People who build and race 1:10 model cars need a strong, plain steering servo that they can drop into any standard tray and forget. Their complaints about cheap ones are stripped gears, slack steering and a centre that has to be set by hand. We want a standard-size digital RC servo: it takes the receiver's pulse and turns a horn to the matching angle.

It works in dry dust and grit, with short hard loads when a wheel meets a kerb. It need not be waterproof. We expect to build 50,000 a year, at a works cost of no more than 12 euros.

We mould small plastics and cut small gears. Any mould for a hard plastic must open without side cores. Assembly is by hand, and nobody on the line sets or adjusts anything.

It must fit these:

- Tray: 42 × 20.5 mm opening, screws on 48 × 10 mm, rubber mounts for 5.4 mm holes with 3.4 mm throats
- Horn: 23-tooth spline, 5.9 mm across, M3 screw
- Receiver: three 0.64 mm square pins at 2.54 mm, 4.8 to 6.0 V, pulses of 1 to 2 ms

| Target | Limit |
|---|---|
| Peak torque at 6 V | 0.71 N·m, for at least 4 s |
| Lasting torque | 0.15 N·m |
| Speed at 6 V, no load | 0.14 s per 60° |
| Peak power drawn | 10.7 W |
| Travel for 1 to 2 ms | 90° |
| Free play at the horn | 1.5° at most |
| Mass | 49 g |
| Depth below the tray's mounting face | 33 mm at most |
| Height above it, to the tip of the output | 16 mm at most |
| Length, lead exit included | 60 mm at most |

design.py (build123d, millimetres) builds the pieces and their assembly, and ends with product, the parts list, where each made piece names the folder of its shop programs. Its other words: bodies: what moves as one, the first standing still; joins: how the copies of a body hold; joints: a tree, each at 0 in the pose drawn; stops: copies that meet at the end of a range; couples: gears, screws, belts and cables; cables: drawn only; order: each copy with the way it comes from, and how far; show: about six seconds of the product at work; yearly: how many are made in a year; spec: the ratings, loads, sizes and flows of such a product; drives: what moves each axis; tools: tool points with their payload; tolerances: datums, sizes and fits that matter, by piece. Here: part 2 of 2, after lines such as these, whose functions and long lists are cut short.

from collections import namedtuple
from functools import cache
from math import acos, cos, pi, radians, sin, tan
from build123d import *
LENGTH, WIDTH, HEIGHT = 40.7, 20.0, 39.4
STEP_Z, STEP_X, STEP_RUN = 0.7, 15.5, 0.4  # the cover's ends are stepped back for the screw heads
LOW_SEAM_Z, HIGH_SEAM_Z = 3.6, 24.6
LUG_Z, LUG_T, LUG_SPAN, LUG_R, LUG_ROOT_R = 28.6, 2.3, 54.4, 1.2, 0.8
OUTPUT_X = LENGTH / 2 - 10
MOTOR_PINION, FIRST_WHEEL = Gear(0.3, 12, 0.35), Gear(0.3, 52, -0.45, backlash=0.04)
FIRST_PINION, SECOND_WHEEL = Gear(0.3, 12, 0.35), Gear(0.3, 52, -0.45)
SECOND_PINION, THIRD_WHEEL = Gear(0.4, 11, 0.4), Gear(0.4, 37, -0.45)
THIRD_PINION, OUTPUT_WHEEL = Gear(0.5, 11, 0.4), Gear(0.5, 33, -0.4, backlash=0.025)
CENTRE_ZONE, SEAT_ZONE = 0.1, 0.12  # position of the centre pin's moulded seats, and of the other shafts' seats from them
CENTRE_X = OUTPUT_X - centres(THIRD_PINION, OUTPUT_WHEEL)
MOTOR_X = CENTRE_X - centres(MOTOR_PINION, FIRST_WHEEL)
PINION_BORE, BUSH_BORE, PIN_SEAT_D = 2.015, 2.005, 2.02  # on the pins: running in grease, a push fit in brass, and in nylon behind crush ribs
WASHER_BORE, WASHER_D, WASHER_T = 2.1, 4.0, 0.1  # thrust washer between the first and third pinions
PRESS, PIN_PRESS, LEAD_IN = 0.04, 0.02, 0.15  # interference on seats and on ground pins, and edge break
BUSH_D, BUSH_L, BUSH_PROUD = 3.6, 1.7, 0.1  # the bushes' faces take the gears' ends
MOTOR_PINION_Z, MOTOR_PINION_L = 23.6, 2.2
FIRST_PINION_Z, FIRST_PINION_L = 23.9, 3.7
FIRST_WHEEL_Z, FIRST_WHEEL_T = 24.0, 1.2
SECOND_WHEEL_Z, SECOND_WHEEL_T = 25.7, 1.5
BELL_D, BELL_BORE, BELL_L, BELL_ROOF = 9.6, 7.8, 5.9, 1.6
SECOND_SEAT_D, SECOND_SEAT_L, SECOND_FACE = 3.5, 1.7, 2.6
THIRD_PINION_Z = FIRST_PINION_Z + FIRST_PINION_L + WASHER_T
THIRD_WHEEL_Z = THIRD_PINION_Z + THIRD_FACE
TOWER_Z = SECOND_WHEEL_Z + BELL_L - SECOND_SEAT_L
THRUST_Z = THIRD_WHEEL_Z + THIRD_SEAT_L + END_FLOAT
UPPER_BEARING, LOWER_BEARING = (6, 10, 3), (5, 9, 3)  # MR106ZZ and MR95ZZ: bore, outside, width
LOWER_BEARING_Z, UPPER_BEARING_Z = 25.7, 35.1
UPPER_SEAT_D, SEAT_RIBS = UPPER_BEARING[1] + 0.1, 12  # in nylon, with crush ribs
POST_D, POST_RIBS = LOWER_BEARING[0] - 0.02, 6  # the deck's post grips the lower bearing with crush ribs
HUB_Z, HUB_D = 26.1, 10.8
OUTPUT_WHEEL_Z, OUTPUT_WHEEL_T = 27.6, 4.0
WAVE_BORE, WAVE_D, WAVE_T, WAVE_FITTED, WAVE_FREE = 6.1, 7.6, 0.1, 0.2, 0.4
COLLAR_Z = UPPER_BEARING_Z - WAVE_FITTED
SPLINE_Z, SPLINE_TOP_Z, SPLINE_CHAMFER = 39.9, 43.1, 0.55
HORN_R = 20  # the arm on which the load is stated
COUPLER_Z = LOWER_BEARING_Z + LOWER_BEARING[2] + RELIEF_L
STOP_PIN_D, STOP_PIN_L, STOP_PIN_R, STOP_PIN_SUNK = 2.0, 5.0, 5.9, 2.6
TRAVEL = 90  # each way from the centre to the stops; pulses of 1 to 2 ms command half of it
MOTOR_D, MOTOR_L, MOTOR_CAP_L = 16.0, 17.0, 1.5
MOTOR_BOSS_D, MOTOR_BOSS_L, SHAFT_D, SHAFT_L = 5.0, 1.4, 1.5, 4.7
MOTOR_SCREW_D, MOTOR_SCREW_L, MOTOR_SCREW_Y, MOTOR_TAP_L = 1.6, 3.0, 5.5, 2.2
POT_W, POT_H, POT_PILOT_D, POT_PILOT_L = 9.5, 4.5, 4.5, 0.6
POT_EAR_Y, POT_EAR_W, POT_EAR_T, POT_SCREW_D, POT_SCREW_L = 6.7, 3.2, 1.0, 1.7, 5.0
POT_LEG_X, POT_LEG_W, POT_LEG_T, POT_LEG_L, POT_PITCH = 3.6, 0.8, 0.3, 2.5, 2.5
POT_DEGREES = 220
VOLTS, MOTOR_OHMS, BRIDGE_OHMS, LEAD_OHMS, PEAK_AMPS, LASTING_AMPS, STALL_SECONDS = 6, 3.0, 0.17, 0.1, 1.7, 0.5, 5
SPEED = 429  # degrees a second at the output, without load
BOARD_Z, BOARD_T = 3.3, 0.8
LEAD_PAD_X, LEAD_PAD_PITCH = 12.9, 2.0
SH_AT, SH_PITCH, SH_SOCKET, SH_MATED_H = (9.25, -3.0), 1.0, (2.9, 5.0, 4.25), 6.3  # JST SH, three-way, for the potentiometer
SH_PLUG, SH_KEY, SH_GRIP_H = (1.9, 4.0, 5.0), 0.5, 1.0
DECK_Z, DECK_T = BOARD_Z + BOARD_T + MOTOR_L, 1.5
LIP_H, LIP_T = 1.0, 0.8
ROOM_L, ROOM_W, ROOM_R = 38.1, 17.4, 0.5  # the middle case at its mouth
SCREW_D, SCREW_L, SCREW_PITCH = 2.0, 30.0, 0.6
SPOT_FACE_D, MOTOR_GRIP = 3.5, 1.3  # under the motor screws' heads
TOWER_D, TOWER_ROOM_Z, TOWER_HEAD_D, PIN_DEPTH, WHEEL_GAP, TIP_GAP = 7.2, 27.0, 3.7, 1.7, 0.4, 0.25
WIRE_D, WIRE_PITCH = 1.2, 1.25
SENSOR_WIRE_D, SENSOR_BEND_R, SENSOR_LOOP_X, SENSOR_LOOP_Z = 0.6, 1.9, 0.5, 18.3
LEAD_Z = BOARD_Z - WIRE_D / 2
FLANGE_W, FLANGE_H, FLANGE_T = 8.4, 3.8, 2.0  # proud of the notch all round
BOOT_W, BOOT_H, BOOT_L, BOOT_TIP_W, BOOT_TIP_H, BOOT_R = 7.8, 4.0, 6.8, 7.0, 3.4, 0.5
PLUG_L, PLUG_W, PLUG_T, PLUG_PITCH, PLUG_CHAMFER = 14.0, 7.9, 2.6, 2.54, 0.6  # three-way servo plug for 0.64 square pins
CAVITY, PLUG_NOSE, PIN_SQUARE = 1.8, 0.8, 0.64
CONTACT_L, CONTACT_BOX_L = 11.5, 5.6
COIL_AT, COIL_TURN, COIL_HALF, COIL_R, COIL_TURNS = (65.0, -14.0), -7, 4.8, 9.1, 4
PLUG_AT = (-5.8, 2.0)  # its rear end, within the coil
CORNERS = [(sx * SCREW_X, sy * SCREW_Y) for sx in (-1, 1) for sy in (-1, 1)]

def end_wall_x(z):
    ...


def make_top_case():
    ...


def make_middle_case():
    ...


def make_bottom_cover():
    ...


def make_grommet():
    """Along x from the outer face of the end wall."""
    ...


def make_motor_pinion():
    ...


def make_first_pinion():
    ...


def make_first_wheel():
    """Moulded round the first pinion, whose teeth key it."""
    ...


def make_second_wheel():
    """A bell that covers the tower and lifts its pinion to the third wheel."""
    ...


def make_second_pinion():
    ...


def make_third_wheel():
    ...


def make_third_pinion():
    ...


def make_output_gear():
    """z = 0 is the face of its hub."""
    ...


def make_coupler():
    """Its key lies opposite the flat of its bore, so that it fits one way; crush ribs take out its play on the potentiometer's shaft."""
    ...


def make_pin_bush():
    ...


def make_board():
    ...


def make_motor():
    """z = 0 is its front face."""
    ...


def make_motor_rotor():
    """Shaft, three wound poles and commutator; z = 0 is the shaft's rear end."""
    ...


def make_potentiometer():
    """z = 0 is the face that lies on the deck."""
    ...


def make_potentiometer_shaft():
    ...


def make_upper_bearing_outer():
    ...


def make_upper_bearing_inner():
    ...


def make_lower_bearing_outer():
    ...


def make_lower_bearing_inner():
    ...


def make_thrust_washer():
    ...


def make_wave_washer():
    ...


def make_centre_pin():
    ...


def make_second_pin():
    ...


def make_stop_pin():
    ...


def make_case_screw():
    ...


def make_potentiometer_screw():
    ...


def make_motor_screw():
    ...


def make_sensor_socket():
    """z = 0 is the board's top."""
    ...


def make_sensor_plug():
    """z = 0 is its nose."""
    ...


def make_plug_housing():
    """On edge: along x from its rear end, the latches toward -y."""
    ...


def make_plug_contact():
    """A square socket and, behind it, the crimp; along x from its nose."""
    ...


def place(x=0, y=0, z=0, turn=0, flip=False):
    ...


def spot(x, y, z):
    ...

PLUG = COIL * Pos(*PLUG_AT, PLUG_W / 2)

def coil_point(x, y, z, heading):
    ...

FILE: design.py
def lead_wire(k):
    """One of the lead's wires (k = -1 signal, 0 supply, 1 ground), from its pad through the grommet, a quarter twist and the coil to its contact."""
    coil_z, plug_z = WIRE_PITCH * (1 - k) + WIRE_D / 2, PLUG_W / 2 - k * PLUG_PITCH
    boot_x = LENGTH / 2 + BOOT_L
    through = [["frame", spot(LEAD_PAD_X, k * LEAD_PAD_PITCH, LEAD_Z), [1, 0, 0]],
               ["frame", spot(ROOM_L / 2 - FLANGE_T - 0.1, k * WIRE_PITCH, LEAD_Z), [1, 0, 0]],
               ["frame", spot(boot_x, k * WIRE_PITCH, LEAD_Z), [1, 0, 0]]]
    for x, y, z, twist, way in ((32, -1.5, 1.6, 15, [1, -0.25, -0.15]), (40, -2.9, 1.7, 50, [1, -0.12, 0]), (49, -3.6, WIRE_PITCH + WIRE_D / 2, 90, [1, -0.04, 0])):
        through.append(["frame", [x, y + k * WIRE_PITCH * cos(radians(twist)), z - k * WIRE_PITCH * sin(radians(twist))], way])
    for half in range(2 * COIL_TURNS - 1):
        r, side = COIL_R - half * WIRE_PITCH / 2, -1 if half % 2 else 1
        for a in (90 * side - step for step in range(0, 181, 45)):
            through.append(coil_point(side * COIL_HALF + r * cos(radians(a)), r * sin(radians(a)) - (half % 2) * WIRE_PITCH / 2, coil_z, a - 90))
    u_turn = (r + PLUG_AT[1]) / 2
    for step in range(0, 181, 45):
        a, rise = radians(-90 - step), (1 - cos(radians(step))) / 2
        point = coil_point(PLUG_AT[0] + u_turn * cos(a), PLUG_AT[1] - u_turn + u_turn * sin(a), coil_z + (plug_z - coil_z) * rise, 180 - step)
        point[2][2] = (plug_z - coil_z) * sin(radians(step)) / 2 / u_turn
        through.append(point)
    return through + [coil_point(PLUG_AT[0] + PLUG_L - PLUG_NOSE - CONTACT_L, PLUG_AT[1], plug_z, 0)]


def sensor_wire(k):
    """From a leg of the potentiometer to its plug, by a loop that lets the plug reach 24 mm out of the case."""
    r, (plug_x, plug_y), plug_z = SENSOR_BEND_R, SH_AT, BOARD_Z + BOARD_T + SH_MATED_H
    leg_z, back_x, y0, y1 = DECK_Z - POT_H - POT_LEG_L + 0.5, SENSOR_LOOP_X + 2 * r, k * POT_PITCH, plug_y + k * SH_PITCH
    way = [(OUTPUT_X + POT_LEG_X, y0, leg_z, -1, 0), (back_x + r, y0, leg_z, -1, 0), (back_x, y0, leg_z + r, 0, 1), (back_x, y0, SENSOR_LOOP_Z, 0, 1),
           (back_x - r, y0, SENSOR_LOOP_Z + r, -1, 0), (SENSOR_LOOP_X, y0, SENSOR_LOOP_Z, 0, -1), (SENSOR_LOOP_X, (y0 + y1) / 2, plug_z + 2 * r, 0, -1),
           (SENSOR_LOOP_X + r, (y0 + y1) / 2, plug_z + r, 1, 0), (plug_x - r, y1, plug_z + r, 1, 0), (plug_x, y1, plug_z, 0, -1)]
    return [["frame", spot(x, y, z), [dx, 0, dz]] for x, y, z, dx, dz in way]


def half_tooth(gear):
    return 180 / gear.teeth


if __name__ == "__main__":
    bush, case_screw, motor_screw, pot_screw, contact = make_pin_bush(), make_case_screw(), make_motor_screw(), make_potentiometer_screw(), make_plug_contact()
    assembly = Compound(children=[
        place() * make_middle_case(),  # Middle case-1
        place() * make_top_case(),  # Top case-1
        place() * make_bottom_cover(),  # Bottom cover-1
        *[place(x, y, STEP_Z, flip=True) * case_screw for x, y in CORNERS],  # Case screw
        place(MOTOR_X, 0, DECK_Z) * make_motor(),  # Motor-1
        place(MOTOR_X, 0, DECK_Z - MOTOR_L) * make_motor_rotor(),  # Motor rotor-1
        *[place(MOTOR_X, side * MOTOR_SCREW_Y, DECK_Z + MOTOR_GRIP) * motor_screw for side in (-1, 1)],  # Motor screw
        place(MOTOR_X, 0, MOTOR_PINION_Z, half_tooth(MOTOR_PINION)) * make_motor_pinion(),  # Motor pinion-1
        place(CENTRE_X, 0, FIRST_PINION_Z - BUSH_L) * bush,  # Pin bush-1
        place(CENTRE_X, 0, THRUST_Z) * bush,  # Pin bush-2
        place(MOTOR_X, 0, THRUST_Z) * bush,  # Pin bush-3
        place(CENTRE_X, 0, FIRST_PINION_Z - BUSH_L) * make_centre_pin(),  # Centre pin-1
        place(MOTOR_X, 0, TOWER_Z - PIN_DEPTH) * make_second_pin(),  # Second pin-1
        place(CENTRE_X, 0, FIRST_PINION_Z) * make_first_pinion(),  # First pinion-1
        place(CENTRE_X, 0, FIRST_WHEEL_Z) * make_first_wheel(),  # First wheel-1
        place(CENTRE_X, 0, THIRD_PINION_Z - WASHER_T) * make_thrust_washer(),  # Thrust washer-1
        place(MOTOR_X, 0, SECOND_WHEEL_Z, half_tooth(SECOND_WHEEL)) * make_second_wheel(),  # Second wheel-1
        place(MOTOR_X, 0, SECOND_WHEEL_Z + BELL_L + SECOND_FACE, flip=True) * make_second_pinion(),  # Second pinion-1
        place(CENTRE_X, 0, THIRD_WHEEL_Z) * make_third_wheel(),  # Third wheel-1
        place(CENTRE_X, 0, THIRD_PINION_Z) * make_third_pinion(),  # Third pinion-1
        place(OUTPUT_X, 0, HUB_Z) * make_output_gear(),  # Output gear-1
        place(OUTPUT_X + STOP_PIN_R, 0, OUTPUT_WHEEL_Z + OUTPUT_WHEEL_T - STOP_PIN_SUNK) * make_stop_pin(),  # Stop pin-1
        place(OUTPUT_X, 0, COUPLER_Z) * make_coupler(),  # Coupler-1
        place(OUTPUT_X, 0, LOWER_BEARING_Z) * make_lower_bearing_inner(),  # Lower bearing inner-1
        place(OUTPUT_X, 0, LOWER_BEARING_Z) * make_lower_bearing_outer(),  # Lower bearing outer-1
        place(OUTPUT_X, 0, COLLAR_Z) * make_wave_washer(),  # Wave washer-1
        place(OUTPUT_X, 0, UPPER_BEARING_Z) * make_upper_bearing_inner(),  # Upper bearing inner-1
        place(OUTPUT_X, 0, UPPER_BEARING_Z) * make_upper_bearing_outer(),  # Upper bearing outer-1
        place(OUTPUT_X, 0, DECK_Z) * make_potentiometer(),  # Potentiometer-1
        place(OUTPUT_X, 0, DECK_Z) * make_potentiometer_shaft(),  # Potentiometer shaft-1
        *[place(OUTPUT_X, side * POT_EAR_Y, DECK_Z - POT_EAR_T, flip=True) * pot_screw for side in (-1, 1)],  # Potentiometer screw
        place(z=BOARD_Z) * make_board(),  # Board-1
        place(*SH_AT, BOARD_Z + BOARD_T) * make_sensor_socket(),  # Sensor socket-1
        place(*SH_AT, BOARD_Z + BOARD_T + SH_MATED_H - SH_PLUG[2]) * make_sensor_plug(),  # Sensor plug-1
        place(end_wall_x(LEAD_Z + BOOT_H / 2), 0, LEAD_Z) * make_grommet(),  # Grommet-1
        PLUG * make_plug_housing(),  # Plug housing-1
        *[PLUG * Pos(PLUG_L - PLUG_NOSE, 0, k * PLUG_PITCH) * contact for k in (-1, 0, 1)],  # Plug contact
    ])

CASE = {"material": "PA6-GF30", "finish": "#2c2e2e plastic"}
BRASS = {"material": "brass C360", "finish": "brass"}
STEEL = {"material": "alloy steel 42CrMo4", "finish": "steel"}
MOTOR = f"brushed DC motor 16 x 17, three-pole iron core, {VOLTS} V, 14,500 rpm, {MOTOR_OHMS:g} ohm, 7.1 mN m and 2 A at stall"
POT = f"rotary potentiometer 9.5 mm square, 5 kohm linear, {POT_DEGREES} degrees, with locating peg and 35 mm leads"
UP, DOWN = [0, 0, 1], [0, 0, -1]


def hinge(name, moves, x, **more):
    return {"name": name, "type": "hinge", "on": "frame", "moves": moves, "at": spot(x, 0, LUG_Z), "axis": UP, **more}


def mesh(follows, drive, wheel, pinion, between):
    return {"follows": follows, "drive": drive, "ratio": -wheel.teeth / pinion.teeth, "between": between}


def shaft_seats(centre_z, *seats):
    """A case's datums are its seam and the centre pin's seat; the other seats, each (x, z, diameter), are held to them."""
    centre = [CENTRE_X, 0, centre_z]
    return {"datums": [[0, (WIDTH - LIP_T) / 2, HIGH_SEAM_Z], centre],
            "features": [{"at": centre, "position": CENTRE_ZONE}, *({"at": [x, 0, z], "d": d, "position": SEAT_ZONE} for x, z, d in seats)]}


def copies(name, count):
    return [f"{name}-{k + 1}" for k in range(count)]


product = {
    "name": "Digital RC servo, standard size",
    "yearly": 50000,
    "pieces": {
        "Top case": {"folder": "top_case", **CASE},
        "Middle case": {"folder": "middle_case", **CASE},
        "Bottom cover": {"folder": "bottom_cover", **CASE},
        "Grommet": {"folder": "grommet", "material": "rubber NBR", "finish": "black rubber"},
        "Motor pinion": {"folder": "motor_pinion", **BRASS},
        "First wheel": {"folder": "first_wheel", "material": "acetal (POM)", "finish": "white plastic"},
        "First pinion": {"folder": "first_pinion", **STEEL},
        "Second wheel": {"folder": "second_wheel", **BRASS},
        "Second pinion": {"folder": "second_pinion", **STEEL},
        "Third wheel": {"folder": "third_wheel", **BRASS},
        "Third pinion": {"folder": "third_pinion", **STEEL},
        "Output gear": {"folder": "output_gear", "material": "aluminium 7075-T6", "finish": "steel"},  # left bright, and shown like steel
        "Coupler": {"folder": "coupler", "material": "acetal (POM)", "finish": "#e0c860 plastic"},
        "Pin bush": {"folder": "pin_bush", **BRASS},
        "Board": {"folder": "board", "material": "FR4", "finish": "green plastic"},
        "Motor": {"bought": MOTOR, "material": "steel", "finish": "zinc steel", "grams": 10.5,
                  "threads": [{"male": False, "d": MOTOR_SCREW_D, "pitch": 0.35, "from": [0, y, 0], "to": [0, y, -MOTOR_TAP_L]} for y in (-MOTOR_SCREW_Y, MOTOR_SCREW_Y)]},
        "Motor rotor": {"bought": MOTOR, "material": "steel", "finish": "steel", "grams": 3.5},
        "Potentiometer": {"bought": POT, "material": "PBT-GF30", "finish": "black plastic", "grams": 0.9},
        "Potentiometer shaft": {"bought": POT, "material": "acetal (POM)", "finish": "black plastic", "grams": 0.15},
        "Upper bearing outer": {"bought": "ball bearing MR106ZZ 6 x 10 x 3", "material": "bearing steel 100Cr6", "finish": "steel", "grams": 0.5},
        "Upper bearing inner": {"bought": "ball bearing MR106ZZ 6 x 10 x 3", "material": "bearing steel 100Cr6", "finish": "steel", "grams": 0.2},
        "Lower bearing outer": {"bought": "ball bearing MR95ZZ 5 x 9 x 3", "material": "bearing steel 100Cr6", "finish": "steel", "grams": 0.42},
        "Lower bearing inner": {"bought": "ball bearing MR95ZZ 5 x 9 x 3", "material": "bearing steel 100Cr6", "finish": "steel", "grams": 0.16},
        "Wave washer": {"bought": f"wave washer {WAVE_BORE} x {WAVE_D} x {WAVE_T}, three waves, free height {WAVE_FREE}, 19 N/mm",
                        "material": "stainless spring steel 301", "finish": "steel", "grams": 0.013},
        "Thrust washer": {"bought": f"thrust washer {WASHER_BORE} x {WASHER_D:g} x {WASHER_T}", "material": "phosphor bronze", "finish": "bronze", "grams": 0.008},
        "Centre pin": {"bought": "needle roller DIN 5402 2 x 13.8, hardened and ground", "material": "bearing steel 100Cr6", "finish": "steel", "grams": 0.34},
        "Second pin": {"bought": "needle roller DIN 5402 2 x 7.8, hardened and ground", "material": "bearing steel 100Cr6", "finish": "steel", "grams": 0.19},
        "Stop pin": {"bought": "dowel pin ISO 8734 2 x 5, hardened and ground", "material": "bearing steel 100Cr6", "finish": "steel", "grams": 0.12},
        "Case screw": {"bought": "thread-forming screw for plastics 2 x 30, small pan head, cross recess", "material": "steel", "finish": "nickel", "grams": 0.7,
                       "threads": [{"male": True, "d": SCREW_D, "pitch": -SCREW_PITCH, "from": [0, 0, 8 - SCREW_L], "to": [0, 0, -SCREW_L]}]},
        "Potentiometer screw": {"bought": "TAPPING 1.7x5"},
        "Motor screw": {"bought": "ISO7045 M1.6x3"},  # set with thread locker
        "Sensor socket": {"bought": "socket JST SH BM03B-SRSS-TB, three-way, keyed", "material": "PA6", "finish": "#e8e0c8 plastic", "grams": 0.07},
        "Sensor plug": {"bought": "plug JST SH SHR-03V-S-B with its crimp contacts, keyed", "material": "PBT-GF30", "finish": "white plastic", "grams": 0.05},
        "Plug housing": {"bought": "servo plug housing, three-way, 2.54 pitch", "material": "PA6", "finish": "#2c35a5 plastic", "grams": 0.2},
        "Plug contact": {"bought": "crimp socket contact for 0.64 square pin, 3 A", "material": "phosphor bronze", "finish": "nickel", "grams": 0.06},
    },
    "bodies": {
        "frame": ["Middle case-1"],
        "output": ["Output gear-1", "Stop pin-1", "Coupler-1", "Potentiometer shaft-1", "Wave washer-1", "Upper bearing inner-1", "Lower bearing outer-1"],
        "third gear": ["Third wheel-1", "Third pinion-1", "Thrust washer-1"],
        "second gear": ["Second wheel-1", "Second pinion-1"],
        "first gear": ["First wheel-1", "First pinion-1"],
        "rotor": ["Motor rotor-1", "Motor pinion-1"],
    },
    "joins": [
        ["Motor pinion-1", "Motor rotor-1", "press"],
        ["First wheel-1", "First pinion-1", "overmould"],
        ["Second wheel-1", "Second pinion-1", "press"],
        ["Third wheel-1", "Third pinion-1", "press"],
        ["Stop pin-1", "Output gear-1", "press"],
        ["Coupler-1", "Output gear-1", "press"],  # clocked by its key
        ["Potentiometer shaft-1", "Coupler-1", "press"],  # pushed on by hand: two crush ribs bear on its flat and two on its round
        ["Lower bearing inner-1", "Middle case-1", "press"],  # on the post's crush ribs, against a shoulder
        ["Second pin-1", "Middle case-1", "press"],  # on three crush ribs
        ["Upper bearing outer-1", "Top case-1", "press"],  # on crush ribs, against a shoulder
        ["Pin bush-1", "Middle case-1", "press"],
        ["Pin bush-2", "Top case-1", "press"],
        ["Pin bush-3", "Top case-1", "press"],
        ["Board-1", "Motor-1", "solder"],
        ["Sensor socket-1", "Board-1", "solder"],
        ["Sensor plug-1", "Sensor socket-1", "press"],  # a friction lock, pushed home by hand
        *[[contact, "Plug housing-1", "snap"] for contact in copies("Plug contact", 3)],
    ],
    "joints": [
        hinge("output", "output", OUTPUT_X, range=[-TRAVEL, TRAVEL]),
        hinge("third gear", "third gear", CENTRE_X),
        hinge("second gear", "second gear", MOTOR_X),
        hinge("first gear", "first gear", CENTRE_X),
        hinge("rotor", "rotor", MOTOR_X),
    ],
    "stops": [{"joint": "output", "at": end, "between": ["Stop pin-1", "Top case-1"]} for end in (-TRAVEL, TRAVEL)],
    "couples": [
        mesh("third gear", "output", OUTPUT_WHEEL, THIRD_PINION, ["Third pinion-1", "Output gear-1"]),
        mesh("second gear", "third gear", THIRD_WHEEL, SECOND_PINION, ["Second pinion-1", "Third wheel-1"]),
        mesh("first gear", "second gear", SECOND_WHEEL, FIRST_PINION, ["First pinion-1", "Second wheel-1"]),
        mesh("rotor", "first gear", FIRST_WHEEL, MOTOR_PINION, ["Motor pinion-1", "First wheel-1"]),
    ],
    # With only the train's drag it runs at 13700 rpm: 433 degrees a second.
    "drives": [{"joint": "output", "by": ["Motor-1", "Motor rotor-1"], "rated": 0.2, "peak": 0.71, "speed": SPEED, "brake": False}],
    "tools": [{"on": "Output gear-1", "at": spot(OUTPUT_X + HORN_R, 0, SPLINE_TOP_Z), "payload_kg": 3.6}],
    # Supply: 4.8 to 6 V from the receiver, 1.7 A at most, by the red and black wires (26 AWG) and 3 A contacts to J1.
    # 3.3 V, 5 mA: regulator U2, for the controller U1 and the potentiometer.
    # Command: a pulse of 1 to 2 ms, by the blue wire to J1 and U1.
    # Motor: two half bridges, Q1 to Q4, interlocked so that no pin state shorts the supply. U1 times their dead time, stops the motor
    # on both low sides, and keeps a reversal within the stall current.
    # U1 reads the motor's current at R1, a 0.02 ohm shunt with an amplifier, and holds it to 1.7 A at every start as in a stall.
    # The motor's two tabs are soldered through the board at M1.
    # Potentiometer: three wires and a keyed plug to J2; U1 reads its wiper. There is no holding brake, fan or stop button: the receiver's switch cuts the supply.
    # U1 is flashed at TP1. Its program closes the loop, keeps off the stops, and falls back to the lasting current after 5 s of stall.
    "cables": [
        *[{"d": WIRE_D, "finish": finish, "through": lead_wire(k)} for k, finish in ((-1, "#2f62c4 plastic"), (0, "#d81e2c plastic"), (1, "black plastic"))],
        *[{"d": SENSOR_WIRE_D, "finish": finish, "through": sensor_wire(k)} for k, finish in ((-1, "black plastic"), (0, "white plastic"), (1, "red plastic"))],
    ],
    "order": [
        {"put": ["Middle case-1"]},
        {"put": ["Pin bush-1"], "from": UP, "travel": 12},
        {"put": ["Second pin-1"], "from": UP, "travel": 8},
        {"put": ["Potentiometer-1", "Potentiometer shaft-1"], "from": DOWN, "travel": 32},  # its leads and plug hang out of the case
        {"put": copies("Potentiometer screw", 2), "from": DOWN, "travel": 26},
        # On the bench: the flashed board is soldered to the motor and to the lead, which carries the grommet; then the sensor is plugged in
        {"group": "board", "steps": [{"put": ["Board-1"]}, {"put": ["Sensor socket-1"], "from": UP, "travel": 6}]},
        {"group": "motor", "steps": [
            {"put": ["Motor-1", "Motor rotor-1"]},
            {"put": ["Motor pinion-1"], "from": UP, "travel": 6},
            {"put": ["@board"], "from": DOWN, "travel": 8},
            {"put": ["Sensor plug-1"], "from": UP, "travel": 6}]},
        {"put": ["@motor"], "from": DOWN, "travel": 28},
        {"put": copies("Motor screw", 2), "from": UP, "travel": 18},
        # Grease: lithium soap with PTFE, NLGI 2, fit for acetal and nylon. A film goes in each pinion's bore and on its end faces as it is put on
        # The first wheel is not pushed on but moulded round its pinion
        {"group": "first gear", "steps": [{"put": ["First pinion-1"]}, {"put": ["First wheel-1"], "from": DOWN, "travel": 4}]},
        {"put": ["@first gear"], "path": [[0.35, 0, 0], [0, 0, 15]]},
        {"put": ["Centre pin-1"], "from": UP, "travel": 16},
        # The lower bearing overhangs the first wheel, and is pressed on the post with a sleeve that bears on its inner ring only
        {"put": ["Lower bearing outer-1", "Lower bearing inner-1"], "from": UP, "travel": 12},
        {"group": "second gear", "steps": [{"put": ["Second wheel-1"]}, {"put": ["Second pinion-1"], "from": UP, "travel": 5}]},
        {"put": ["@second gear"], "from": UP, "travel": 14},
        {"put": ["Thrust washer-1"], "from": UP, "travel": 12},  # greased on both faces
        {"group": "output", "steps": [
            {"put": ["Output gear-1"]},
            {"put": ["Stop pin-1"], "from": UP, "travel": 16},
            {"put": ["Coupler-1"], "from": DOWN, "travel": 8}]},
        {"put": ["@output"], "from": UP, "travel": 14},  # the potentiometer at mid-travel, the stop pin toward the lead
        {"group": "third gear", "steps": [{"put": ["Third pinion-1"]}, {"put": ["Third wheel-1"], "from": UP, "travel": 5}]},
        {"put": ["@third gear"], "from": UP, "travel": 18},
        {"put": ["Wave washer-1"], "from": UP, "travel": 12},
        # Grease: 0.2 g is dosed into the four meshes, and the train is run from stop to stop to spread it
        {"group": "top", "steps": [
            {"put": ["Top case-1"]},
            {"put": ["Pin bush-2", "Pin bush-3"], "from": DOWN, "travel": 14},
            {"put": ["Upper bearing outer-1", "Upper bearing inner-1"], "from": DOWN, "travel": 16}]},
        {"put": ["@top"], "from": UP, "travel": 22},
        {"put": ["Grommet-1"], "from": DOWN, "travel": 6},
        {"put": ["Bottom cover-1"], "from": DOWN, "travel": 8},
        {"put": copies("Case screw", 4), "from": DOWN, "travel": 34},
        {"group": "plug", "steps": [{"put": ["Plug housing-1"]},
                                    {"put": copies("Plug contact", 3), "from": [-cos(radians(COIL_TURN)), -sin(radians(COIL_TURN)), 0], "travel": 15}]},
        {"put": ["@plug"], "from": UP, "travel": 12},
        # Centring, on the test stand: given a 1.5 ms pulse at its first start, the servo feels for both stops and stores their middle as neutral
    ],
    "show": [
        {"move": {"output": TRAVEL / 2}, "seconds": 0.8},
        {"move": {"output": -TRAVEL / 2}, "seconds": 1.2},
        {"move": {"output": TRAVEL - 5}, "seconds": 1.4},
        {"move": {"output": 5 - TRAVEL}, "seconds": 1.6},
        {"move": {"output": 0}, "seconds": 1},
    ],
    "tolerances": {
        "Middle case": shaft_seats(FIRST_PINION_Z - BUSH_L / 2, (MOTOR_X, DECK_Z + DECK_T / 2, MOTOR_BOSS_D), (MOTOR_X, TOWER_Z - PIN_DEPTH / 2, PIN_SEAT_D),
                                   (OUTPUT_X, LOWER_BEARING_Z + LOWER_BEARING[2] / 2, POST_D)),
        "Top case": shaft_seats(THRUST_Z + BUSH_L / 2, (MOTOR_X, THRUST_Z + BUSH_L / 2, BUSH_D - PRESS), (OUTPUT_X, UPPER_BEARING_Z + UPPER_BEARING[2] / 2, UPPER_SEAT_D)),
    },
    "spec": {"grams": 49, "volts": VOLTS, "watts": 10.7, "loads": [{"joint": "output", "newton_metres": 0.71}]},
}
